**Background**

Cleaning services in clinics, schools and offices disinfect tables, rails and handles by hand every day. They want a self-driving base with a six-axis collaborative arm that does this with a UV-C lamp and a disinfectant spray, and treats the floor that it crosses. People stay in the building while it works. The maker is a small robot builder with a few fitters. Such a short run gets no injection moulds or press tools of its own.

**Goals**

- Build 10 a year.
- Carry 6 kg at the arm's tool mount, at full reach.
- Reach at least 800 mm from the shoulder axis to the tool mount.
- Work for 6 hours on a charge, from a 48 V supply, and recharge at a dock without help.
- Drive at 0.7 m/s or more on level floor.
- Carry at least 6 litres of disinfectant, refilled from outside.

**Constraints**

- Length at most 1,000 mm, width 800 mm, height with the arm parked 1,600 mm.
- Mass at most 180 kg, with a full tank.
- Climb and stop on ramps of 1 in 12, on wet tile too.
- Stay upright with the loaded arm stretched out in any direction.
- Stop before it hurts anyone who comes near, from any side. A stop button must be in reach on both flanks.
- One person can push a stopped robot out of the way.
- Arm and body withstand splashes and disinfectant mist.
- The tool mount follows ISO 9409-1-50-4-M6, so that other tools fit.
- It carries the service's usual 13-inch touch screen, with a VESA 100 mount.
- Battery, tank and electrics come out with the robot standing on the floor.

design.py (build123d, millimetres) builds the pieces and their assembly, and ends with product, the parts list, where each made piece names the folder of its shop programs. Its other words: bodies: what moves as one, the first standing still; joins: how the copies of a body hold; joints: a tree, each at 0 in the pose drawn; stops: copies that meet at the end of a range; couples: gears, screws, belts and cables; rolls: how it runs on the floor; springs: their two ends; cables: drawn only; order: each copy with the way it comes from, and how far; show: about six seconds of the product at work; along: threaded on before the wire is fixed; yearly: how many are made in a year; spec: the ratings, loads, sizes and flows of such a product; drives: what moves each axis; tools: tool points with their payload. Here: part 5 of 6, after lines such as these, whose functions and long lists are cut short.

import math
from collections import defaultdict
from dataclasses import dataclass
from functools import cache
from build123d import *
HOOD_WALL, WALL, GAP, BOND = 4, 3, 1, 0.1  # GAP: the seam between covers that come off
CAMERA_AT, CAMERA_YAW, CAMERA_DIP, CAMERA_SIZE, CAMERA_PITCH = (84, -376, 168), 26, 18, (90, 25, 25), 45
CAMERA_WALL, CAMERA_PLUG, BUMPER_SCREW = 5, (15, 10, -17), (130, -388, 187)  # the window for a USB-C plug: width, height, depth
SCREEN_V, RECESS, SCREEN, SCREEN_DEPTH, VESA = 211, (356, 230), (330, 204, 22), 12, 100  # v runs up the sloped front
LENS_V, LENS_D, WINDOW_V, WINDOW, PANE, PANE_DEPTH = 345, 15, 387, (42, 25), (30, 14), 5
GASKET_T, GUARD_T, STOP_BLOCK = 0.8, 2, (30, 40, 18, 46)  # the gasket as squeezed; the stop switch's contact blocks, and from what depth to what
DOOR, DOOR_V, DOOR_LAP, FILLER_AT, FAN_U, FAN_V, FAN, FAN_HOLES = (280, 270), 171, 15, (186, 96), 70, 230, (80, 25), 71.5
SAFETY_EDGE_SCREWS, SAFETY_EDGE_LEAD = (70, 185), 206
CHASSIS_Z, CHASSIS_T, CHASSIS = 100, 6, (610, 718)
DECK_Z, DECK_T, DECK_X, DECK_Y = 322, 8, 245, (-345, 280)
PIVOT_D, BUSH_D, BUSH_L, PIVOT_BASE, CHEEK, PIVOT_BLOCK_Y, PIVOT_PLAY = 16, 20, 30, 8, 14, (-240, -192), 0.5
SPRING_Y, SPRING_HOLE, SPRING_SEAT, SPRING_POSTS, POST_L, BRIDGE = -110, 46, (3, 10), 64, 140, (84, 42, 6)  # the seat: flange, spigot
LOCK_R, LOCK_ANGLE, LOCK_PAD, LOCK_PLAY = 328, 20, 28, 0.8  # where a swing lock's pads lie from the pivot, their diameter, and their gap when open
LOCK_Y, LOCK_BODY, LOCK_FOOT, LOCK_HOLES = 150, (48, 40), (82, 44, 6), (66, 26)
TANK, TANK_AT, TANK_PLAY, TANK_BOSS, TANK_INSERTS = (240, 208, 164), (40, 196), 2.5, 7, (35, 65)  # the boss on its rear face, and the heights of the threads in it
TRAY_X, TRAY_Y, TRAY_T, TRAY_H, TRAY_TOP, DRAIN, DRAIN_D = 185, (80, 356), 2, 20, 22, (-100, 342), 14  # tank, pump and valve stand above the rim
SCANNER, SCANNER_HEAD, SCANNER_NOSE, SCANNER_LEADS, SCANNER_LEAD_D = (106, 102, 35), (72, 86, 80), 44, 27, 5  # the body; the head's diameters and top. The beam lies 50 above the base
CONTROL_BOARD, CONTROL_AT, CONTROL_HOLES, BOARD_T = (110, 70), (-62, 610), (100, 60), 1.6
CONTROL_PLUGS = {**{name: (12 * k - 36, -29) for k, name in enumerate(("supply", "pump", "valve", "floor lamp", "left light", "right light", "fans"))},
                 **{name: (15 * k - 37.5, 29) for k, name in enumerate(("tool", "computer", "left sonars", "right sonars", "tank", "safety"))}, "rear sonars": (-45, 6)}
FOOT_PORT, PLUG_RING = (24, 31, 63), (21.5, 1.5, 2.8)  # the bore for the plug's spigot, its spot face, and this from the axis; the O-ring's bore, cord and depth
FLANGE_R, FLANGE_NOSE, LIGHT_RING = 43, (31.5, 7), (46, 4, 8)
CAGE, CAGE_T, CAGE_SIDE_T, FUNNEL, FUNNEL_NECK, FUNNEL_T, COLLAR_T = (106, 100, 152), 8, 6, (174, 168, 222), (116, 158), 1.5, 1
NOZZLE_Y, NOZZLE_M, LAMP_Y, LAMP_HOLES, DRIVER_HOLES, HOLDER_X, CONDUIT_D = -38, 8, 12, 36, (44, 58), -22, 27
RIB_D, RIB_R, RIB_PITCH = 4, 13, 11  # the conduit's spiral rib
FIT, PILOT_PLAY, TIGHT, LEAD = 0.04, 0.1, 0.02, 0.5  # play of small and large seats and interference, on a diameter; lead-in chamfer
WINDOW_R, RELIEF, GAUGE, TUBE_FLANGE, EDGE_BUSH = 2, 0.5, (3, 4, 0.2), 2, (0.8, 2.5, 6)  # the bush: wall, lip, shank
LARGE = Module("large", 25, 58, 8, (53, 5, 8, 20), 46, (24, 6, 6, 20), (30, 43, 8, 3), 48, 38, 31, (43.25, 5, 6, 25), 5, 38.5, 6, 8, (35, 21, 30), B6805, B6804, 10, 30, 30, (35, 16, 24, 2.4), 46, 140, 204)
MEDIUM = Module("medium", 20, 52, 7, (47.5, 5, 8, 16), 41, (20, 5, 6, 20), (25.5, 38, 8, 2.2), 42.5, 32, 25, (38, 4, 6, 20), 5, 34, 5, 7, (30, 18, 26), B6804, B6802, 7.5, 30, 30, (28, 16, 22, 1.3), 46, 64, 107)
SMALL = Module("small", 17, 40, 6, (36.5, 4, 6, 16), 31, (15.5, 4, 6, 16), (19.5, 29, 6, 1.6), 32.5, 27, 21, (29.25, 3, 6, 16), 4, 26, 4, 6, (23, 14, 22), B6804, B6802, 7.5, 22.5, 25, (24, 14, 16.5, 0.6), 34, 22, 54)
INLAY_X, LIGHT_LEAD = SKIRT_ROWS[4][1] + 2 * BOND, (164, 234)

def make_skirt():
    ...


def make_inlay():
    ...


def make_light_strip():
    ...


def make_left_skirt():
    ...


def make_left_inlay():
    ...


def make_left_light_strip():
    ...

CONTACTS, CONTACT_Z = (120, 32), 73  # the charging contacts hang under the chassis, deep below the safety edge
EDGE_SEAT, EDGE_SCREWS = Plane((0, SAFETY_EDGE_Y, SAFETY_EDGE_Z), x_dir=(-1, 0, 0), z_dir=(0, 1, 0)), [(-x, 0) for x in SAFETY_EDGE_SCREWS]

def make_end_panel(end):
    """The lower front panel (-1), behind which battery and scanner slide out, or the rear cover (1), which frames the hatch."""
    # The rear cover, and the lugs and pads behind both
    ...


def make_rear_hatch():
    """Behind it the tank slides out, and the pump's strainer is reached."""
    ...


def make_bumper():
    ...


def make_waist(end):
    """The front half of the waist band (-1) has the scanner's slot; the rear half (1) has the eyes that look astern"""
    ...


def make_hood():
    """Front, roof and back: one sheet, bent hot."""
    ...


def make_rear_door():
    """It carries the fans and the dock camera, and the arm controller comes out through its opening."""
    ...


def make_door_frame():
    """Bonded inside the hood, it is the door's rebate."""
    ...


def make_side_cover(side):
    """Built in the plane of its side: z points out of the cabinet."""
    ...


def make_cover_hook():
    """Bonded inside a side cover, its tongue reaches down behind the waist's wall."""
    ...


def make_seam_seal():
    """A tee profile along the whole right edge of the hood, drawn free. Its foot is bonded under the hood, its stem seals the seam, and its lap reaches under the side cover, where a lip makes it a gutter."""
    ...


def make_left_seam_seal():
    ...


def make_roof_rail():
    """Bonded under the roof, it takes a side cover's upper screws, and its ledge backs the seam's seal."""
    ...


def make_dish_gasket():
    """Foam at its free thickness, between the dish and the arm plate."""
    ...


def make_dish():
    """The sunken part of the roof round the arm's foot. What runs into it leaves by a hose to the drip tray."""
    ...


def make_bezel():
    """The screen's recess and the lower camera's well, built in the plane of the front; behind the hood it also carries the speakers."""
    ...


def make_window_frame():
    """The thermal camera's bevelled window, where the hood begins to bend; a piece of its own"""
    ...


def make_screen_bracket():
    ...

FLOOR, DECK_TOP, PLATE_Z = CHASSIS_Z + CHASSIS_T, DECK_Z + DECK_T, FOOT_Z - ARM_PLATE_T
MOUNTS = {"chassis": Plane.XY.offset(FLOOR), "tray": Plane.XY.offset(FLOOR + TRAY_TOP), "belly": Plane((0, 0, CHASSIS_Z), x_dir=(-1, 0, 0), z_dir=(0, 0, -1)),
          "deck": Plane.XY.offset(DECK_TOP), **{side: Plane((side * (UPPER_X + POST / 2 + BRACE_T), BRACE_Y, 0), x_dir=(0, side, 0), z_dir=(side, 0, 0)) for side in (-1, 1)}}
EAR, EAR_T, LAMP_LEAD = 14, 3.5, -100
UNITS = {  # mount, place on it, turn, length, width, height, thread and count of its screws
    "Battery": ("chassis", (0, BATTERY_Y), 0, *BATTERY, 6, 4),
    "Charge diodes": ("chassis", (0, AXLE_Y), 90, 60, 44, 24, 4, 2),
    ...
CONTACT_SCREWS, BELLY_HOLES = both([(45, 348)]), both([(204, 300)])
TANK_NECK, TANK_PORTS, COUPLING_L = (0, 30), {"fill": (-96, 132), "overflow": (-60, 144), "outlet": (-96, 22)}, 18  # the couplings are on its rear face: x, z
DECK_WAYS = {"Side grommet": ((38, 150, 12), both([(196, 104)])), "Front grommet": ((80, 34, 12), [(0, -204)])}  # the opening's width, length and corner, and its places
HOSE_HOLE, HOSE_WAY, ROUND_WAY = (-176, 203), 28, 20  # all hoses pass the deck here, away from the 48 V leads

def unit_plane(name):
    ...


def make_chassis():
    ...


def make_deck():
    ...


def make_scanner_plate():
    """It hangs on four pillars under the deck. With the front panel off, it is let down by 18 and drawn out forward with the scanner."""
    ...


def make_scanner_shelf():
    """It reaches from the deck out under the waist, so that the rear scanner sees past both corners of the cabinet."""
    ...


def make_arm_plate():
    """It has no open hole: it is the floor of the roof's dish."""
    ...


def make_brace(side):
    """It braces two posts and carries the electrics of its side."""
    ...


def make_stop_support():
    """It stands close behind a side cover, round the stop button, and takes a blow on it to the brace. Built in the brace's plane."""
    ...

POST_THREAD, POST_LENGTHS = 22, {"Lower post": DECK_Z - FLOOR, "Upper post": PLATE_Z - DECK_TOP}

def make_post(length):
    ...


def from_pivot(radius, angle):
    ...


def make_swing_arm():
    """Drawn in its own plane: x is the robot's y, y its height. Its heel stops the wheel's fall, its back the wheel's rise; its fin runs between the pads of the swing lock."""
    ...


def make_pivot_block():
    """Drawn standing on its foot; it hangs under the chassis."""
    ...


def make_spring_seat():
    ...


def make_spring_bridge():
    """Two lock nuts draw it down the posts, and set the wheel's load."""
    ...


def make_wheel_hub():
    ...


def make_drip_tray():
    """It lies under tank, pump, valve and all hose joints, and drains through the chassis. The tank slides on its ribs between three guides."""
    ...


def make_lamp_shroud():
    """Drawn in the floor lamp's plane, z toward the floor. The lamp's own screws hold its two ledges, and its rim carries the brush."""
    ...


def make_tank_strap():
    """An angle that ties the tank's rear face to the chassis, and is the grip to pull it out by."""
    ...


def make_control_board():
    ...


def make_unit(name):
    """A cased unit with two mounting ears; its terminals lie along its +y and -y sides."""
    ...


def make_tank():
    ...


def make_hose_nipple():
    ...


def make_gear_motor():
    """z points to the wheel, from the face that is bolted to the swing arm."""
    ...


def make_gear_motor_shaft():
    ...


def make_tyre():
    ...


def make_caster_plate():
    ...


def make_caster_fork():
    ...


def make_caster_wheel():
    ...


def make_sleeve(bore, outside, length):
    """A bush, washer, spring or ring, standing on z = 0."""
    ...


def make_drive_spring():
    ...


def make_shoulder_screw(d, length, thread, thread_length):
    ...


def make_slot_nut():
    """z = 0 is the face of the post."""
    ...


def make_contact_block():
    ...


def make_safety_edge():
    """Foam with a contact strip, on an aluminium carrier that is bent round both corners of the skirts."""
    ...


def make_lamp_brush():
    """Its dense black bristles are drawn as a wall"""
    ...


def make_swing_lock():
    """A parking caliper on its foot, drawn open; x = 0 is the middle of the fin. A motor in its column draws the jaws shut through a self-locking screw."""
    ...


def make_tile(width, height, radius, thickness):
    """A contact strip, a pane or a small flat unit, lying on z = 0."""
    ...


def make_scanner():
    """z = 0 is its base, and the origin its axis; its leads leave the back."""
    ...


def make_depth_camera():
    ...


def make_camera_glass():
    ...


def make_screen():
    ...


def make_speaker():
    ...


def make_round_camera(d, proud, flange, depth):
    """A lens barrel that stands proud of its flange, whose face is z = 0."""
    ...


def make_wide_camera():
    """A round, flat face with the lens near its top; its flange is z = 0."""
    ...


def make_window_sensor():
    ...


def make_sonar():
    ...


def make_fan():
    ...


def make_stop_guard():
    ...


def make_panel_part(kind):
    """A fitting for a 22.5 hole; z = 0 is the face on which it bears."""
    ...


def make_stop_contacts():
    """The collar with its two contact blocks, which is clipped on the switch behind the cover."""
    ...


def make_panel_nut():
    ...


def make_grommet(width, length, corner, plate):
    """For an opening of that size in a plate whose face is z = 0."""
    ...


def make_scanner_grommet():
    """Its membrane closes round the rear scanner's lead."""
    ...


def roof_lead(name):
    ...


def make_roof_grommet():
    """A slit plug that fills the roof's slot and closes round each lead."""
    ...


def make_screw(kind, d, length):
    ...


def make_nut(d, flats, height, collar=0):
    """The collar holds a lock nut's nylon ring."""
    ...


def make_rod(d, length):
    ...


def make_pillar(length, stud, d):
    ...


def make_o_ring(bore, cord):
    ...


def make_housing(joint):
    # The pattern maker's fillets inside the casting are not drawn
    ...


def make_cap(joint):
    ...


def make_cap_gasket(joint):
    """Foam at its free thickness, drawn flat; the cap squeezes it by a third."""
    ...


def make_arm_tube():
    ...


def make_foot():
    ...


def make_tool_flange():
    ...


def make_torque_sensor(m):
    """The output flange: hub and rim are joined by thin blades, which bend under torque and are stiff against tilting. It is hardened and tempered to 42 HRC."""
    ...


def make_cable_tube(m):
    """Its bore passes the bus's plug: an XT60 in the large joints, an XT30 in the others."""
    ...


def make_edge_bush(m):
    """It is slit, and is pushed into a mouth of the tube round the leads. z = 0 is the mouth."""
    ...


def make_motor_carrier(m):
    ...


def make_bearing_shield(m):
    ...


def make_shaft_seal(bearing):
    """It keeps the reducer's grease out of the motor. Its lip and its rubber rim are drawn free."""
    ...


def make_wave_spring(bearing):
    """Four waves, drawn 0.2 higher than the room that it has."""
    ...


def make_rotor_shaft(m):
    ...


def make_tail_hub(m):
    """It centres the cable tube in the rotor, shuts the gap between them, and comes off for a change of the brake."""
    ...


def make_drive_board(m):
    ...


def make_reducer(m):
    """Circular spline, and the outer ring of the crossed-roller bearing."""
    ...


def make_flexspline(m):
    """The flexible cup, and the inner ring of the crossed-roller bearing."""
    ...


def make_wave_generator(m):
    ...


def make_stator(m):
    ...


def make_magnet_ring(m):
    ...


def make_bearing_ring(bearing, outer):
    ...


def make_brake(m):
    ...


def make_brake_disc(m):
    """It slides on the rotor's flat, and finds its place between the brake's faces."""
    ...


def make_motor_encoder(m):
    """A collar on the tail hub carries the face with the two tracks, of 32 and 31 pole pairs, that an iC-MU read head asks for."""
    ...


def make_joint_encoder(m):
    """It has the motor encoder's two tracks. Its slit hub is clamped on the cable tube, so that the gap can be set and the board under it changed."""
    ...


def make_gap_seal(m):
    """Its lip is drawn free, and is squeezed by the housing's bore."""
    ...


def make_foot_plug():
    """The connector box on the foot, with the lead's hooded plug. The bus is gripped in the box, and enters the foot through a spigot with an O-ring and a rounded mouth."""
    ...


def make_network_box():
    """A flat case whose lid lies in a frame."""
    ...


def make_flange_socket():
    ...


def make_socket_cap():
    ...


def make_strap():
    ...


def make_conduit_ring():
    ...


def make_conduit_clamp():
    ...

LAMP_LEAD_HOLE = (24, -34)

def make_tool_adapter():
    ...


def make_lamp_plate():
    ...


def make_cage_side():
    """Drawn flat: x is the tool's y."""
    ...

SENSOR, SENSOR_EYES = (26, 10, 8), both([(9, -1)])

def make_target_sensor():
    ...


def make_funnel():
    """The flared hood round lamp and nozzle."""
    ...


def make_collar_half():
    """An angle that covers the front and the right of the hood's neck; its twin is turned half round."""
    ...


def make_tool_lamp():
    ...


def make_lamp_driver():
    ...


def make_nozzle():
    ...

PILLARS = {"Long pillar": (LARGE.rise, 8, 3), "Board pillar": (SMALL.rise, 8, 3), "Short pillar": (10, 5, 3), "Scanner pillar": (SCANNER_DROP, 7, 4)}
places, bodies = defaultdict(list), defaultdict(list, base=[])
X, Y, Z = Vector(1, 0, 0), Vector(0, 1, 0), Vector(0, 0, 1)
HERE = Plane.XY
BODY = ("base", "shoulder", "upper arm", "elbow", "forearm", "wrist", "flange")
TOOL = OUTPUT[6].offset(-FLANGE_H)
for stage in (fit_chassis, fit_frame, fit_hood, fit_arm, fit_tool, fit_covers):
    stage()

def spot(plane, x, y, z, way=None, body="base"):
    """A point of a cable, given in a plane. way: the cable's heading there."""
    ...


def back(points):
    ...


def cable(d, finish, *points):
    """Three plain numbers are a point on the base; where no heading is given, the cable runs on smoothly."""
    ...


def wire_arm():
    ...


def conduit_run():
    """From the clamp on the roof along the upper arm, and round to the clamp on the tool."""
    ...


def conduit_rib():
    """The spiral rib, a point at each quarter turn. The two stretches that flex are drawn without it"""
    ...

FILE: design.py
def terminal(name, u, side=1):
    """On the +y or -y side of a cased unit, or with side 0 on its top."""
    _, width, height = UNITS[name][3:6]
    recess = 0 if name in ("Pump", "Contactor", "Spray valve") else 3
    return [spot(unit_plane(name), u, side * (width / 2 - recess), 0.45 * height if side else height, (0, side, 0) if side else (0, 0, 1))]


def plug(name):
    u, v = CONTROL_PLUGS[name]
    return [spot(MOUNTS[1], CONTROL_AT[0] + u, CONTROL_AT[1] + v, 10 + BOARD_T, (0, 0, 1))]


def behind(name, depth, k=0, x=0, y=0, body="base"):
    """On the back of a copy."""
    return [spot(Plane(places[name][k]), x, y, -depth, (0, 0, -1), body)]


def on_top(name, x, y, z, way=(0, 0, 1), k=0, body="base"):
    return [spot(Plane(places[name][k]), x, y, z, way, body)]


def roof_slot(name):
    return [spot(roof_lead(name), 0, 0, z, (0, 0, 1)) for z in (-7, 8)]


def camera_plug(k):
    return on_top("Depth camera", CAMERA_SIZE[0] / 2, 0, CAMERA_PLUG[2], (1, 0, 0), k)


def scanner_lead(k, x):
    """Out of the back of the rear scanner (0) and on through the waist, or of the front one (1)."""
    return [on_top("Scanner", x, SCANNER[1] - SCANNER_NOSE + run, SCANNER_LEADS, (0, 1, 0), k)[0] for run in (0, 8 if k else 26)]


def lock_lead(k):
    return on_top("Swing lock", 0, LOCK_Y, from_pivot(LOCK_R, LOCK_ANGLE)[1] + LOCK_PAD / 2 + 4, k=k)


def controller_back(y, z):
    return on_top("Arm controller", UNITS["Arm controller"][3] / 2, y, z, (1, 0, 0))


def coupling(name):
    x, z = TANK_PORTS[name]
    return on_top("Tank", x, TANK[1] / 2 + COUPLING_L, z, (0, 1, 0))


def deck_hole(x, y, way):
    """A hose on its way through the deck."""
    return [spot(HERE, HOSE_HOLE[0] + x, HOSE_HOLE[1] + y, DECK_Z + DECK_T / 2 + way * z, (0, 0, way)) for z in (-9, 9)]


def in_conduit(aside):
    return [(body, at + Z * aside, way) for body, at, way in conduit_run()]


def lead(d, finish, start, end, *via):
    cable(d, finish, *start, *via, *back(end))


def wire_tool():
    def point(x, y, z, way=None):
        return spot(TOOL, x, y, z, way, BODY[6])

    down, floor, (x, y) = (0, 0, -1), -CAGE[2], LAMP_LEAD_HOLE
    lead(6, "clear", terminal("Spray valve", 0, 0), [point(0, NOZZLE_Y, floor + CAGE_T + 12, (0, 0, 1))], *HOSE_RUN, *roof_slot("hose"), (-10, -96, 844), *in_conduit(-4), point(24, -68, -56, down), point(8, -50, -100))
    lead(5, "grey", plug("tool"), [point(14, LAMP_Y - 35, -75, (0, -1, 0))], *TOOL_RUN, *roof_slot("tool"), (-2, -97, 850), *in_conduit(4), point(22, -64, -44), point(20, -52, -68))
    cable(2.5, "grey", point(x, LAMP_Y - 35, floor + 28, (0, -1, 0)), point(x, y, floor + 16, down), point(x, y, floor, down), point(x, LAMP_Y - 22, floor - 11, (0, 1, 0)))
    cable(1.6, "grey", point(x - 6, LAMP_Y - 35, floor + 22, (0, -1, 0)), point(x - 3, y, floor + 10, down), point(x - 3, y, floor - 2, down),
          point(x - 1, y - 7, floor - 11, (0, -1, -0.3)), point(SENSOR[0] / 2, 2 - CAGE[1] / 2, floor - 12, (-1, 0, 0)))


RADIO_LOOP = [(104, 104, 836), (92, 20, 862), (42, -30, 888), (2, -84, 868)]


def wire_base():
    # 48 V
    lead(7, "red", terminal("Battery", 100), terminal("Main fuse", 16, -1), (149, 30, 241), (191, 95, 328))
    lead(7, "red", terminal("Main fuse", -16, -1), behind("Isolator", 40, x=-5), (215, 100, 401), (235, 154, 475), (166, 199, 596))
    lead(7, "red", behind("Isolator", 40, x=5), terminal("Contactor", 14, -1), (157, 216, 640), (194, 195, 452), (212, 118, 375), (201, 28, 380))
    lead(6, "red", terminal("Contactor", 0, -1), terminal("Arm controller", -60, -1), (181, -14, 389), (128, -10, 402))
    lead(6, "red", terminal("Contactor", -14, -1), terminal("Wheel driver", 10, -1), (201, 5, 378), (192, 50, 324), (120, 51, 290), (-130, 50, 290), (-194, 44, 329))
    lead(7, "black", terminal("Battery", 80), terminal("Arm controller", 10, -1), (141, 38, 250), (184, 67, 326), (155, 63, 385))
    lead(6, "black", terminal("Battery", -100), terminal("Wheel driver", -22, -1), (-149, 18, 237), (-191, 57, 327))
    lead(6, "red", behind("Isolator", 40, y=-6), terminal("Converter 12 V", 20, 1), (165, 210, 639), (184, 192, 590), (189, 142, 569, (0, -1, -0.1)), (189, 123, 561, (0, -1, -1)))
    lead(6, "black", terminal("Battery", 60), terminal("Converter 12 V", 24, -1), (150, 70, 250), (205, 141, 326), (211, 141, 451))
    lead(6, "red", terminal("Converter 12 V", -18, 0), terminal("Converter 24 V", 18, 0), (240, 37, 530))
    lead(6, "black", terminal("Converter 12 V", -28, 0), terminal("Converter 24 V", 28, 0), (238, 39, 520))
    lead(8, "black", on_top("Contact block", -CONTACTS[0] / 2, 380, CONTACT_Z, (-1, 0, 0)), terminal("Charge diodes", 18, 0), (-160, 378, 66), (-200, 335, 63), (*BELLY_HOLES[0], FLOOR - 6, (0, -0.1, 1)),
         (-240, 255, 165), (-234, 205, 185), (-208, 140, 200), (-130, 48, 205), (-40, 34, 190))
    lead(7, "black", behind("Charge socket", 40), terminal("Charge diodes", 0, 0), (182, 214, 401), (188, 163, 328), (182, 112, 292), (112, 50, 262), (24, 16, 215))
    lead(7, "black", terminal("Charge diodes", -18, 0), terminal("Battery", 0))
    lead(6, "red", behind("Isolator", 40, y=6), terminal("Auxiliary fuse", -12, 0), (150, 206, 660), (142, 196, 560), (156, 204, 430))
    lead(4, "red", terminal("Auxiliary fuse", 0, 0), controller_back(-90, 70), (140, 232, 394))
    lead(4, "red", terminal("Auxiliary fuse", 12, 0), behind("Arm release button", 40, x=4), (152, 226, 480), (150, 208, 590), (168, 200, 630))
    lead(4, "red", behind("Arm release button", 40, x=-4), controller_back(-90, 110), (184, 202, 625), (160, 222, 560), (128, 240, 480), (100, 234, 446))
    lead(8, "orange", terminal("Wheel driver", -6, -1), on_top("Gear motor", 0, 42, -145, (0, 1, 0), 1, "left swing"), (-203, 70, 326), (-151, 49, 230))
    lead(8, "orange", terminal("Wheel driver", -46, -1), on_top("Gear motor", 0, 42, -145, (0, 1, 0), 0, "right swing"), (-188, 93, 324), (-110, 70, 260), (58, 32, 196))
    # 24 V and the stop circuit
    lead(5, "grey", terminal("Converter 24 V", -20, 0), plug("supply"), (232, -51, 549))
    lead(4, "grey", terminal("Converter 24 V", 4, 0), terminal("Safety relay", -14, -1), (232, 19, 538), (203, 77, 558))
    lead(4, "yellow", behind("Stop contacts", STOP_BLOCK[3], 0, 7), terminal("Safety relay", -16), (166, 42, 698), (187, 80, 672))
    lead(4, "yellow", behind("Stop contacts", STOP_BLOCK[3], 1, -7), terminal("Safety relay", -6), (-120, 29, 703), (150, 84, 708))
    lead(4, "yellow", terminal("Safety relay", 4), terminal("Arm controller", 50, -1), (177, 104, 702), (136, 104, 640), (144, 100, 470))
    lead(4, "yellow", terminal("Tilt switch", 0, 0), on_top("Arm controller", -160, -85, 60, (-1, 0, 0)))
    lead(4, "yellow", terminal("Safety relay", -4, -1), terminal("Contactor", 0, 0), (216, 90, 553), (247, 22, 485))
    lead(4, "yellow", terminal("Safety relay", 11), terminal("Wheel driver", -40), (172, 106, 716), (0, 106, 716), (-172, 112, 712), (-204, 140, 640), (-202, 136, 546))
    lead(4, "yellow", terminal("Safety relay", 18), behind("Reset button", 40), (182, 116, 690), (150, 118, 716), (90, 180, 700), (-120, 196, 660))
    lead(SCANNER_LEAD_D, "yellow", terminal("Safety relay", -10), scanner_lead(1, 4), (176, 96, 696), (130, 92, 696), (90, -120, 540), (10, -188, 390))
    lead(SCANNER_LEAD_D, "yellow", terminal("Safety relay", 26), scanner_lead(0, 0), (198, 160, 664), (196, 192, 620), (150, 238, 500), (60, 236, 400), (18, 244, 368))
    lead(4, "yellow", terminal("Safety relay", 22, -1), lock_lead(0), (213, 132, 552), (226, 138, 510), (230, 140, 420), (208, 126, 326), (240, 138, 265))
    lead(4, "yellow", terminal("Safety relay", 6, -1), lock_lead(1), (213, 113, 552), (222, 116, 510), (222, 112, 420), (192, 104, 326), (150, 76, 298), (-150, 76, 292), (-240, 128, 268))
    lead(3, "yellow", terminal("Safety relay", 14, -1), [spot(EDGE_SEAT, -SAFETY_EDGE_LEAD, 0, z, (0, 0, -1)) for z in (0, -12)], (213, 123, 553), (222, 130, 510), (226, 150, 420), (208, 164, 326), (238, 215, 250), (236, 300, 170), (206, 375, 126))
    lead(4, "yellow", terminal("Safety relay", 30, 0), behind("Charge socket", 40, y=7), (234, 172, 570), (208, 189, 555), (201, 200, 517))
    lead(4, "yellow", terminal("Safety relay", 30, -1), behind("Brake release button", 40, x=-4), (194, 165, 556))
    lead(4, "yellow", behind("Brake release button", 40, x=4), terminal("Wheel driver", -50), (140, 212, 556), (0, 196, 565), (-170, 198, 575), (-205, 140, 548))
    lead(3, "yellow", terminal("Safety relay", -16, 0), plug("safety"), (234, 50, 625))
    lead(4, "grey", plug("pump"), on_top("Pump", 60, 0, 33, (1, 0, 0)), (233, -12, 519), (241, 60, 419), (203, 115, 327), (170, 76, 262), (-70, 76, 250), (-112, 116, 222))
    lead(4, "grey", plug("valve"), terminal("Spray valve", 0, -1), (234, 0, 519), (235, 50, 421), (205, 80, 326), (165, 66, 250), (-70, 66, 215), (-128, 70, 172))
    lead(4, "grey", plug("floor lamp"), terminal("Floor lamp", LAMP_LEAD), (226, 7, 515), (234, 83, 419), (198, 150, 324), (234, 205, 240), (234, 275, 170), (*BELLY_HOLES[1], FLOOR - 3, (0, 0, -1)), (201, 320, 80), (160, 358, 84), (118, 357, 87), (-LAMP_LEAD, 338, 87.5, (0, -1, 0)))
    lead(4, "grey", plug("right light"), on_top("Right light strip", 353, *LIGHT_LEAD, (-1, 0, 0)), (232, 33, 519), (226, 83, 418), (197, 150, 332), (255, 168, 279))
    lead(4, "grey", plug("left light"), on_top("Left light strip", -353, *LIGHT_LEAD, (1, 0, 0)), (227, 25, 517), (239, 50, 417), (199, 74, 328), (101, 83, 305), (-190, 85, 300), (-280, 165, 275))
    lead(4, "grey", plug("fans"), behind("Fan", FAN[1], 0, -26, 33), (230, 60, 565), (215, 185, 570), (130, 214, 620))
    lead(4, "grey", behind("Fan", FAN[1], 0, 26, 33), behind("Fan", FAN[1], 1, -26, 33), (0, 206, 646))
    lead(4, "grey", plug("tank"), on_top("Tank", 96, TANK[1] / 2, 130, (0, 1, 0)), (227, 32, 558), (240, 95, 429), (200, 135, 323), (176, 200, 275), (174, 305, 258), (155, 330, 258))
    lead(3, "blue", plug("right sonars"), behind("Sonar", 8, 3, 10), (229, 6, 556), (240, 96, 418), (209, 151, 326), (279, 185, 229))
    lead(3, "blue", behind("Sonar", 8, 3, -10), behind("Sonar", 8, 2), (326, 135, 205), (326, 14, 232), (326, -95, 205))
    lead(3, "blue", plug("left sonars"), behind("Sonar", 8, 5, -10), (236, 18, 561), (230, 21, 431), (192, 48, 324), (100, 68, 308), (-190, 81, 305), (-289, 175, 239))
    lead(3, "blue", behind("Sonar", 8, 5, 10), behind("Sonar", 8, 4), (-326, 135, 205), (-326, 14, 232), (-326, -95, 205))
    lead(3, "blue", plug("rear sonars"), behind("Sonar", 8, 0, -10), (222, -30, 600), (232, 60, 580), (226, 175, 520), (150, 232, 410))
    lead(3, "blue", behind("Sonar", 8, 0, 10), behind("Sonar", 8, 1), (60, 246, 380), (-60, 246, 380))
    # 12 V and data
    lead(5, "grey", terminal("Converter 12 V", 4, 0), terminal("Computer", -53), (229, 69, 600), (214, 60, 690), (150, 65, 725), (-150, 90, 720))
    lead(4, "blue", terminal("Computer", -47), terminal("Arm controller", 30, 1), (-171, 84, 682), (-136, 82, 641), (-144, 80, 469))
    lead(4, "blue", terminal("Computer", -38), terminal("Wheel driver", 36, -1), (-171, 71, 682), (-139, 59, 641), (-138, 23, 417), (-168, 7, 386))
    lead(4, "blue", terminal("Computer", -20, -1), terminal("Battery", -80), (-216, 69, 509), (-218, 75, 465), (-206, 94, 375), (-190, 101, 329), (-177, 98, 302), (-100, -29, 209))
    lead(4, "blue", terminal("Computer", -29), plug("computer"), (-159, 59, 697), (150, -14, 702), (205, -34, 676))
    lead(6, "black", terminal("Computer", -20), behind("Screen", SCREEN[2], 0, -118), (-165, 43, 706), (-119, -21, 689), (-113, -171, 593))
    lead(4, "black", terminal("Computer", -11), behind("Thermal camera", 12), (-163, 38, 721), (-62, -62, 738), (-8, -177, 746))
    lead(4, "black", terminal("Computer", -2), behind("Face camera", 14), (-164, 31, 713), (-62, -67, 720), (-8, -186, 709))
    lead(4, "black", terminal("Computer", 7), behind("Wide camera", 22), (-168, 19, 685), (-91, -61, 620), (-20, -221, 451))
    lead(4, "black", terminal("Computer", -58), behind("Dock camera", 14), (-176, 94, 694), (-120, 112, 680), (-50, 170, 560), (-8, 228, 500))
    lead(4, "black", terminal("Computer", 16), terminal("Inertial sensor", 0), (-165, 13, 689), (-81, -105, 549), (-15, -121, 401))
    lead(5, "black", terminal("Computer", 25), scanner_lead(1, -4), (-171, -2, 683), (-97, -80, 570), (-14, -188, 385))
    lead(4, "black", terminal("Computer", 34), camera_plug(0), (-166, -6, 692), (-97, -76, 557), (-30, -192, 380), (-28, -206, 320), (-62, -226, 295), (-112, -286, 294), (-140, -316, 262), (-160, -322, 200))
    lead(4, "black", terminal("Computer", 43), camera_plug(1), (-165, -18, 689), (-72, -83, 571), (22, -190, 379), (28, -206, 320), (62, -226, 295), (112, -286, 294), (140, -316, 262), (160, -322, 200))
    lead(3, "black", behind("Screen", SCREEN[2], 0, -118, -80), behind("Speaker", 26, 0), (-113, -258, 459))
    lead(3, "black", behind("Screen", SCREEN[2], 0, 118, -80), behind("Speaker", 26, 1), (113, -258, 459))
    # through the slot in the roof
    lead(11, "black", on_top("Arm controller", -160, -60, 130, (-1, 0, -0.6)), on_top("Foot plug", 0, -104, -26, (0, -1, 0)) + [spot(HERE, 2, -85, 858)] + back(roof_slot("arm")),
         (60, -165, 438), (56, -212, 490), (20, -196, 720))  # with a drip loop under its terminal
    lead(4, "black", terminal("Computer", 52), on_top("Network box", -45, 10, 9, (-1, 0, 0)) + [spot(HERE, 32, -100, 846)] + back(roof_slot("network")), (-167, -25, 698), (-60, -109, 747))
    lead(4, "black", terminal("Computer", 58), on_top("Radio stick", -35, 0, 4, (-1, 0, 0)) + [spot(HERE, *at) for at in RADIO_LOOP] + back(roof_slot("radio")), (-165, -30, 705), (-67, -112, 755))
    # spray liquid
    lead(8, "clear", behind("Filler", 40), coupling("fill"), (-184, 212, 440), *deck_hole(-4, 5, -1), (-165, 255, 268), (-125, 330, 260), (-85, 352, 260))
    cable(8, "clear", *coupling("overflow"), (-30, 348, 252), (-85, 346, 175), (*DRAIN, FLOOR + TRAY_H, (0, 0, -1)))
    lead(6, "clear", coupling("outlet"), on_top("Pump", -40, 14, 72), (-72, 352, 185), (-106, 312, 232))
    lead(6, "clear", on_top("Pump", -40, -14, 72), terminal("Spray valve", 0), (-152, 240, 232), (-168, 185, 205), (-150, 150, 162))
    cable(10, "black", *HOSE_RUN, roof_slot("hose")[0])
    cable(8, "clear", spot(Plane(places["Hose nipple"][0]), 0, 0, 19, (0, 0, 1)), (-92, 130, 730), (-100, 206, 620), (-160, 208, 470), *deck_hole(6, 3, -1), (-176, 210, FLOOR + TRAY_H, (0, 0, -1)))


TOOL_RUN = [(212, -49, 677), (166, -40, 714), (48, -125, 770)]
HOSE_RUN = [(-142, 120, 230), *deck_hole(-2, -6, 1), (-174, 192, 480), (-124, 186, 620), (-114, 150, 710), (-108, 70, 748), (-76, -90, 752), (-26, -144, 772)]
for stage in (wire_base, wire_arm, wire_tool):
    stage()
cable(CONDUIT_D, "black", *conduit_run())
cable(RIB_D, "black", *conduit_rib())


if __name__ == "__main__":
    assembly = Compound(children=[
        *[at * make_chassis() for at in places["Chassis plate"]],  # Chassis plate
        *[at * make_grommet(ROUND_WAY, ROUND_WAY, ROUND_WAY / 2, CHASSIS_T) for at in places["Lamp grommet"]],  # Lamp grommet
        *[at * make_caster_plate() for at in places["Caster plate"]],  # Caster plate
        *[at * make_caster_fork() for at in places["Caster fork"]],  # Caster fork
        *[at * make_caster_wheel() for at in places["Caster wheel"]],  # Caster wheel
        *[at * make_pivot_block() for at in places["Pivot block"]],  # Pivot block
        *[at * make_swing_arm() for at in places["Swing arm"]],  # Swing arm
        *[at * make_sleeve(PIVOT_D, BUSH_D + 2 * TIGHT, BUSH_L) for at in places["Pivot bush"]],  # Pivot bush
        *[at * make_gear_motor() for at in places["Gear motor"]],  # Gear motor
        *[at * make_gear_motor_shaft() for at in places["Gear motor shaft"]],  # Gear motor shaft
        *[at * make_wheel_hub() for at in places["Wheel hub"]],  # Wheel hub
        *[at * make_tyre() for at in places["Tyre"]],  # Tyre
        *[at * make_sleeve(8.5, 28, 3) for at in places["Wheel washer"]],  # Wheel washer
        *[at * make_shoulder_screw(PIVOT_D, 45, 12, 18) for at in places["Pivot screw"]],  # Pivot screw
        *[at * make_drive_spring() for at in places["Drive spring"]],  # Drive spring
        *[at * make_spring_seat() for at in places["Spring seat"]],  # Spring seat
        *[at * make_spring_bridge() for at in places["Spring bridge"]],  # Spring bridge
        *[at * make_sleeve(8.4, 16, 1.6) for at in places["Spring washer"]],  # Spring washer
        *[at * make_rod(8, POST_L) for at in places["Spring post"]],  # Spring post
        *[at * make_nut(8, 13, 6.8) for at in places["Nut M8"]],  # Nut M8
        *[at * make_nut(8, 13, 6.8, 2.4) for at in places["Lock nut M8"]],  # Lock nut M8
        *[at * make_swing_lock() for at in places["Swing lock"]],  # Swing lock
        *[at * make_unit("Floor lamp") for at in places["Floor lamp"]],  # Floor lamp
        *[at * make_lamp_shroud() for at in places["Lamp shroud"]],  # Lamp shroud
        *[at * make_lamp_brush() for at in places["Lamp brush"]],  # Lamp brush
        *[at * make_unit("Battery") for at in places["Battery"]],  # Battery
        *[at * make_unit("Charge diodes") for at in places["Charge diodes"]],  # Charge diodes
        *[at * make_unit("Pump") for at in places["Pump"]],  # Pump
        *[at * make_unit("Spray valve") for at in places["Spray valve"]],  # Spray valve
        *[at * make_drip_tray() for at in places["Drip tray"]],  # Drip tray

        *[at * make_tank() for at in places["Tank"]],  # Tank
        *[at * make_tank_strap() for at in places["Tank strap"]],  # Tank strap
        *[at * make_tile(44, 28, 3, 1.5) for at in places["Contact strip"]],  # Contact strip
        *[at * make_contact_block() for at in places["Contact block"]],  # Contact block
        *[at * make_post(POST_LENGTHS["Lower post"]) for at in places["Lower post"]],  # Lower post
        *[at * make_deck() for at in places["Deck"]],  # Deck
        *[at * make_grommet(*DECK_WAYS["Side grommet"][0], DECK_T) for at in places["Side grommet"]],  # Side grommet
        *[at * make_grommet(*DECK_WAYS["Front grommet"][0], DECK_T) for at in places["Front grommet"]],  # Front grommet
        *[at * make_grommet(HOSE_WAY, HOSE_WAY, HOSE_WAY / 2, DECK_T) for at in places["Hose grommet"]],  # Hose grommet
        *[at * make_post(POST_LENGTHS["Upper post"]) for at in places["Upper post"]],  # Upper post
        *[at * make_scanner() for at in places["Scanner"]],  # Scanner
        *[at * make_scanner_plate() for at in places["Scanner plate"]],  # Scanner plate
        *[at * make_pillar(*PILLARS["Scanner pillar"]) for at in places["Scanner pillar"]],  # Scanner pillar
        *[at * make_scanner_shelf() for at in places["Scanner shelf"]],  # Scanner shelf
        *[at * make_scanner_grommet() for at in places["Scanner grommet"]],  # Scanner grommet
        *[at * make_waist(-1) for at in places["Front waist"]],  # Front waist
        *[at * make_waist(1) for at in places["Rear waist"]],  # Rear waist
        *[at * make_round_camera(LENS_D - 0.4, 3, 21, 14) for at in places["Dock camera"]],  # Dock camera
        *[at * make_unit("Arm controller") for at in places["Arm controller"]],  # Arm controller
        *[at * make_unit("Inertial sensor") for at in places["Inertial sensor"]],  # Inertial sensor
        *[at * make_unit("Tilt switch") for at in places["Tilt switch"]],  # Tilt switch
        *[at * make_unit("Auxiliary fuse") for at in places["Auxiliary fuse"]],  # Auxiliary fuse
        *[at * make_slot_nut() for at in places["Slot nut"]],  # Slot nut
        *[at * make_brace(-1) for at in places["Left brace"]],  # Left brace
        *[at * make_stop_support() for at in places["Stop support"]],  # Stop support
        *[at * make_unit("Computer") for at in places["Computer"]],  # Computer
        *[at * make_unit("Wheel driver") for at in places["Wheel driver"]],  # Wheel driver
        *[at * make_brace(1) for at in places["Right brace"]],  # Right brace
        *[at * make_unit("Safety relay") for at in places["Safety relay"]],  # Safety relay
        *[at * make_unit("Converter 24 V") for at in places["Converter 24 V"]],  # Converter 24 V
        *[at * make_unit("Converter 12 V") for at in places["Converter 12 V"]],  # Converter 12 V
        *[at * make_unit("Contactor") for at in places["Contactor"]],  # Contactor
        *[at * make_unit("Main fuse") for at in places["Main fuse"]],  # Main fuse
        *[at * make_pillar(*PILLARS["Short pillar"]) for at in places["Short pillar"]],  # Short pillar
        *[at * make_control_board() for at in places["Control board"]],  # Control board
        *[at * make_arm_plate() for at in places["Arm plate"]],  # Arm plate
        *[at * make_hose_nipple() for at in places["Hose nipple"]],  # Hose nipple
        *[at * make_hood() for at in places["Hood"]],  # Hood
        *[at * make_dish() for at in places["Roof dish"]],  # Roof dish
        *[at * make_dish_gasket() for at in places["Dish gasket"]],  # Dish gasket
        *[at * make_seam_seal() for at in places["Right seam seal"]],  # Right seam seal
        *[at * make_left_seam_seal() for at in places["Left seam seal"]],  # Left seam seal
        *[at * make_roof_rail() for at in places["Roof rail"]],  # Roof rail
        *[at * make_bezel() for at in places["Screen bezel"]],  # Screen bezel
        *[at * make_window_frame() for at in places["Window frame"]],  # Window frame
        *[at * make_screen() for at in places["Screen"]],  # Screen
        *[at * make_tile(SCREEN[0] - 36.4, SCREEN[1] - 38.4, 1, 1) for at in places["Screen glass"]],  # Screen glass
        *[at * make_screen_bracket() for at in places["Screen bracket"]],  # Screen bracket
        *[at * make_speaker() for at in places["Speaker"]],  # Speaker
        *[at * make_wide_camera() for at in places["Wide camera"]],  # Wide camera
        *[at * make_round_camera(LENS_D - 0.4, 3, 21, 14) for at in places["Face camera"]],  # Face camera
        *[at * make_window_sensor() for at in places["Thermal camera"]],  # Thermal camera
        *[at * make_door_frame() for at in places["Door frame"]],  # Door frame
        *[at * make_roof_grommet() for at in places["Roof grommet"]],  # Roof grommet
        *[at * make_sleeve(22.2, 44, 1) for at in places["Panel gasket"]],  # Panel gasket
        *[at * make_panel_part("filler") for at in places["Filler"]],  # Filler
        *[at * make_panel_part("key") for at in places["Brake release button"]],  # Brake release button
        *[at * make_panel_part("shrouded") for at in places["Arm release button"]],  # Arm release button
        *[at * make_panel_part("button") for at in places["Reset button"]],  # Reset button
        *[at * make_panel_nut() for at in places["Panel nut"]],  # Panel nut
        *[at * make_conduit_clamp() for at in places["Conduit clamp"]],  # Conduit clamp
        *[at * make_foot() for at in places["Foot"]],  # Foot
        *[at * make_foot_plug() for at in places["Foot plug"]],  # Foot plug
        *[at * make_o_ring(*PLUG_RING[:2]) for at in places["Plug seal"]],  # Plug seal
        *[at * make_rotor_shaft(LARGE) for at in places["Large rotor shaft"]],  # Large rotor shaft
        *[at * make_magnet_ring(LARGE) for at in places["Large magnet ring"]],  # Large magnet ring
        *[at * make_motor_carrier(LARGE) for at in places["Large motor carrier"]],  # Large motor carrier
        *[at * make_wave_spring(LARGE.bearing) for at in places["Wave spring 37"]],  # Wave spring 37
        *[at * make_bearing_ring(LARGE.bearing, True) for at in places["Large bearing outer ring"]],  # Large bearing outer ring
        *[at * make_bearing_ring(LARGE.bearing, False) for at in places["Large bearing inner ring"]],  # Large bearing inner ring
        *[at * make_stator(LARGE) for at in places["Large stator"]],  # Large stator
        *[at * make_bearing_shield(LARGE) for at in places["Large bearing shield"]],  # Large bearing shield
        *[at * make_shaft_seal(LARGE.bearing) for at in places["Shaft seal 25"]],  # Shaft seal 25
        *[at * make_reducer(LARGE) for at in places["Large circular spline"]],  # Large circular spline
        *[at * make_flexspline(LARGE) for at in places["Large flexspline"]],  # Large flexspline
        *[at * make_wave_generator(LARGE) for at in places["Large wave generator"]],  # Large wave generator
        *[at * make_torque_sensor(LARGE) for at in places["Large torque sensor"]],  # Large torque sensor
        *[at * make_tile(*GAUGE[:2], 0.3, GAUGE[2]) for at in places["Strain gauge"]],  # Strain gauge
        *[at * make_cable_tube(LARGE) for at in places["Large cable tube"]],  # Large cable tube
        *[at * make_edge_bush(LARGE) for at in places["Edge bush 18"]],  # Edge bush 18
        *[at * make_gap_seal(LARGE) for at in places["Large gap seal"]],  # Large gap seal
        *[at * make_brake(LARGE) for at in places["Large brake"]],  # Large brake
        *[at * make_brake_disc(LARGE) for at in places["Large brake disc"]],  # Large brake disc
        *[at * make_tail_hub(LARGE) for at in places["Large tail hub"]],  # Large tail hub
        *[at * make_bearing_ring(LARGE.tail, True) for at in places["Tail bearing 6804 outer ring"]],  # Tail bearing 6804 outer ring
        *[at * make_bearing_ring(LARGE.tail, False) for at in places["Tail bearing 6804 inner ring"]],  # Tail bearing 6804 inner ring
        *[at * make_pillar(*PILLARS["Board pillar"]) for at in places["Board pillar"]],  # Board pillar
        *[at * make_pillar(*PILLARS["Long pillar"]) for at in places["Long pillar"]],  # Long pillar
        *[at * make_motor_encoder(LARGE) for at in places["Large motor encoder"]],  # Large motor encoder
        *[at * make_housing(1) for at in places["Base housing"]],  # Base housing
        *[at * make_drive_board(LARGE) for at in places["Large drive board"]],  # Large drive board
        *[at * make_joint_encoder(LARGE) for at in places["Large joint encoder"]],  # Large joint encoder
        *[at * make_cap_gasket(1) for at in places["Base cap gasket"]],  # Base cap gasket
        *[at * make_cap(1) for at in places["Base cap"]],  # Base cap
        *[at * make_housing(2) for at in places["Shoulder housing"]],  # Shoulder housing
        *[at * make_cap_gasket(2) for at in places["Shoulder cap gasket"]],  # Shoulder cap gasket
        *[at * make_cap(2) for at in places["Shoulder cap"]],  # Shoulder cap
        *[at * make_arm_tube() for at in places["Arm tube"]],  # Arm tube
        *[at * make_strap() for at in places["Holder strap"]],  # Holder strap
        *[at * make_conduit_ring() for at in places["Holder ring"]],  # Holder ring
        *[at * make_housing(3) for at in places["Elbow housing"]],  # Elbow housing
        *[at * make_rotor_shaft(MEDIUM) for at in places["Medium rotor shaft"]],  # Medium rotor shaft
        *[at * make_magnet_ring(MEDIUM) for at in places["Medium magnet ring"]],  # Medium magnet ring
        *[at * make_motor_carrier(MEDIUM) for at in places["Medium motor carrier"]],  # Medium motor carrier
        *[at * make_wave_spring(SMALL.bearing) for at in places["Wave spring 32"]],  # Wave spring 32
        *[at * make_bearing_ring(MEDIUM.bearing, True) for at in places["Medium bearing outer ring"]],  # Medium bearing outer ring
        *[at * make_bearing_ring(MEDIUM.bearing, False) for at in places["Medium bearing inner ring"]],  # Medium bearing inner ring
        *[at * make_stator(MEDIUM) for at in places["Medium stator"]],  # Medium stator
        *[at * make_bearing_shield(MEDIUM) for at in places["Medium bearing shield"]],  # Medium bearing shield
        *[at * make_shaft_seal(SMALL.bearing) for at in places["Shaft seal 20"]],  # Shaft seal 20
        *[at * make_reducer(MEDIUM) for at in places["Medium circular spline"]],  # Medium circular spline
        *[at * make_flexspline(MEDIUM) for at in places["Medium flexspline"]],  # Medium flexspline
        *[at * make_wave_generator(MEDIUM) for at in places["Medium wave generator"]],  # Medium wave generator
        *[at * make_torque_sensor(MEDIUM) for at in places["Medium torque sensor"]],  # Medium torque sensor
        *[at * make_cable_tube(MEDIUM) for at in places["Medium cable tube"]],  # Medium cable tube
        *[at * make_edge_bush(SMALL) for at in places["Edge bush 13"]],  # Edge bush 13
        *[at * make_gap_seal(MEDIUM) for at in places["Medium gap seal"]],  # Medium gap seal
        *[at * make_brake(MEDIUM) for at in places["Medium brake"]],  # Medium brake
        *[at * make_brake_disc(MEDIUM) for at in places["Medium brake disc"]],  # Medium brake disc
        *[at * make_tail_hub(MEDIUM) for at in places["Medium tail hub"]],  # Medium tail hub
        *[at * make_bearing_ring(SMALL.tail, True) for at in places["Tail bearing 6802 outer ring"]],  # Tail bearing 6802 outer ring
        *[at * make_bearing_ring(SMALL.tail, False) for at in places["Tail bearing 6802 inner ring"]],  # Tail bearing 6802 inner ring
        *[at * make_motor_encoder(MEDIUM) for at in places["Medium motor encoder"]],  # Medium motor encoder
        *[at * make_housing(4) for at in places["Roll housing"]],  # Roll housing
        *[at * make_joint_encoder(MEDIUM) for at in places["Medium joint encoder"]],  # Medium joint encoder
        *[at * make_cap_gasket(3) for at in places["Elbow cap gasket"]],  # Elbow cap gasket
        *[at * make_cap(3) for at in places["Elbow cap"]],  # Elbow cap
        *[at * make_rotor_shaft(SMALL) for at in places["Small rotor shaft"]],  # Small rotor shaft
        *[at * make_magnet_ring(SMALL) for at in places["Small magnet ring"]],  # Small magnet ring
        *[at * make_motor_carrier(SMALL) for at in places["Small motor carrier"]],  # Small motor carrier
        *[at * make_bearing_ring(SMALL.bearing, True) for at in places["Small bearing outer ring"]],  # Small bearing outer ring
        *[at * make_bearing_ring(SMALL.bearing, False) for at in places["Small bearing inner ring"]],  # Small bearing inner ring
        *[at * make_stator(SMALL) for at in places["Small stator"]],  # Small stator
        *[at * make_bearing_shield(SMALL) for at in places["Small bearing shield"]],  # Small bearing shield
        *[at * make_reducer(SMALL) for at in places["Small circular spline"]],  # Small circular spline
        *[at * make_flexspline(SMALL) for at in places["Small flexspline"]],  # Small flexspline
        *[at * make_wave_generator(SMALL) for at in places["Small wave generator"]],  # Small wave generator
        *[at * make_torque_sensor(SMALL) for at in places["Small torque sensor"]],  # Small torque sensor
        *[at * make_cable_tube(SMALL) for at in places["Small cable tube"]],  # Small cable tube
        *[at * make_gap_seal(SMALL) for at in places["Small gap seal"]],  # Small gap seal
        *[at * make_brake(SMALL) for at in places["Small brake"]],  # Small brake
        *[at * make_brake_disc(SMALL) for at in places["Small brake disc"]],  # Small brake disc
        *[at * make_tail_hub(SMALL) for at in places["Small tail hub"]],  # Small tail hub
        *[at * make_motor_encoder(SMALL) for at in places["Small motor encoder"]],  # Small motor encoder
        *[at * make_housing(5) for at in places["Forearm housing"]],  # Forearm housing
        *[at * make_drive_board(SMALL) for at in places["Small drive board"]],  # Small drive board
        *[at * make_joint_encoder(SMALL) for at in places["Small joint encoder"]],  # Small joint encoder
        *[at * make_cap_gasket(4) for at in places["Roll cap gasket"]],  # Roll cap gasket
        *[at * make_cap(4) for at in places["Roll cap"]],  # Roll cap
        *[at * make_housing(6) for at in places["Wrist housing"]],  # Wrist housing
        *[at * make_cap_gasket(5) for at in places["Forearm cap gasket"]],  # Forearm cap gasket
        *[at * make_cap(5) for at in places["Forearm cap"]],  # Forearm cap
        *[at * make_tool_flange() for at in places["Tool flange"]],  # Tool flange
        *[at * make_sleeve(2 * FLANGE_R + BOND, 2 * LIGHT_RING[0], LIGHT_RING[2]) for at in places["Light ring"]],  # Light ring
        *[at * make_flange_socket() for at in places["Flange socket"]],  # Flange socket
        *[at * make_socket_cap() for at in places["Socket cap"]],  # Socket cap
        *[at * make_cap_gasket(6) for at in places["Wrist cap gasket"]],  # Wrist cap gasket
        *[at * make_cap(6) for at in places["Wrist cap"]],  # Wrist cap
        *[at * make_tool_adapter() for at in places["Tool adapter"]],  # Tool adapter
        *[at * make_lamp_plate() for at in places["Lamp plate"]],  # Lamp plate
        *[at * make_lamp_driver() for at in places["Lamp driver"]],  # Lamp driver
        *[at * make_tool_lamp() for at in places["Tool lamp"]],  # Tool lamp
        *[at * make_nozzle() for at in places["Nozzle"]],  # Nozzle
        *[at * make_cage_side() for at in places["Cage side"]],  # Cage side
        *[at * make_funnel() for at in places["Funnel"]],  # Funnel
        *[at * make_target_sensor() for at in places["Target sensor"]],  # Target sensor
        *[at * make_collar_half() for at in places["Collar half"]],  # Collar half
        *[at * make_rear_door() for at in places["Rear door"]],  # Rear door
        *[at * make_fan() for at in places["Fan"]],  # Fan
        *[at * make_nut(4, 7, 3.2, 1.8) for at in places["Lock nut M4"]],  # Lock nut M4
        *[at * make_end_panel(-1) for at in places["Front panel"]],  # Front panel
        *[at * make_end_panel(1) for at in places["Rear cover"]],  # Rear cover
        *[at * make_safety_edge() for at in places["Safety edge"]],  # Safety edge
        *[at * make_rear_hatch() for at in places["Rear hatch"]],  # Rear hatch
        *[at * make_skirt() for at in places["Right skirt"]],  # Right skirt
        *[at * make_inlay() for at in places["Right inlay"]],  # Right inlay
        *[at * make_light_strip() for at in places["Right light strip"]],  # Right light strip
        *[at * make_sonar() for at in places["Sonar"]],  # Sonar
        *[at * make_left_skirt() for at in places["Left skirt"]],  # Left skirt
        *[at * make_left_inlay() for at in places["Left inlay"]],  # Left inlay
        *[at * make_left_light_strip() for at in places["Left light strip"]],  # Left light strip
        *[at * make_bumper() for at in places["Bumper"]],  # Bumper
        *[at * make_depth_camera() for at in places["Depth camera"]],  # Depth camera
        *[at * make_camera_glass() for at in places["Depth camera glass"]],  # Depth camera glass
        *[at * make_side_cover(1) for at in places["Right side cover"]],  # Right side cover
        *[at * make_cover_hook() for at in places["Cover hook"]],  # Cover hook
        *[at * make_stop_guard() for at in places["Stop guard"]],  # Stop guard
        *[at * make_panel_part("stop") for at in places["Stop button"]],  # Stop button
        *[at * make_stop_contacts() for at in places["Stop contacts"]],  # Stop contacts
        *[at * make_panel_part("isolator") for at in places["Isolator"]],  # Isolator
        *[at * make_panel_part("socket") for at in places["Charge socket"]],  # Charge socket
        *[at * make_side_cover(-1) for at in places["Left side cover"]],  # Left side cover
        *[at * make_conduit_ring() for at in places["Conduit protector"]],  # Conduit protector
        *[at * make_network_box() for at in places["Network box"]],  # Network box
        *[at * make_tile(70, 25, 4, 8) for at in places["Radio stick"]],  # Radio stick
        *[at * make_screw("Button screw", 3, 6) for at in places["Button screw M3x6"]],  # Button screw M3x6
        *[at * make_screw("Button screw", 3, 8) for at in places["Button screw M3x8"]],  # Button screw M3x8
        *[at * make_screw("Button screw", 4, 8) for at in places["Button screw M4x8"]],  # Button screw M4x8
        *[at * make_screw("Button screw", 4, 10) for at in places["Button screw M4x10"]],  # Button screw M4x10
        *[at * make_screw("Button screw", 4, 12) for at in places["Button screw M4x12"]],  # Button screw M4x12
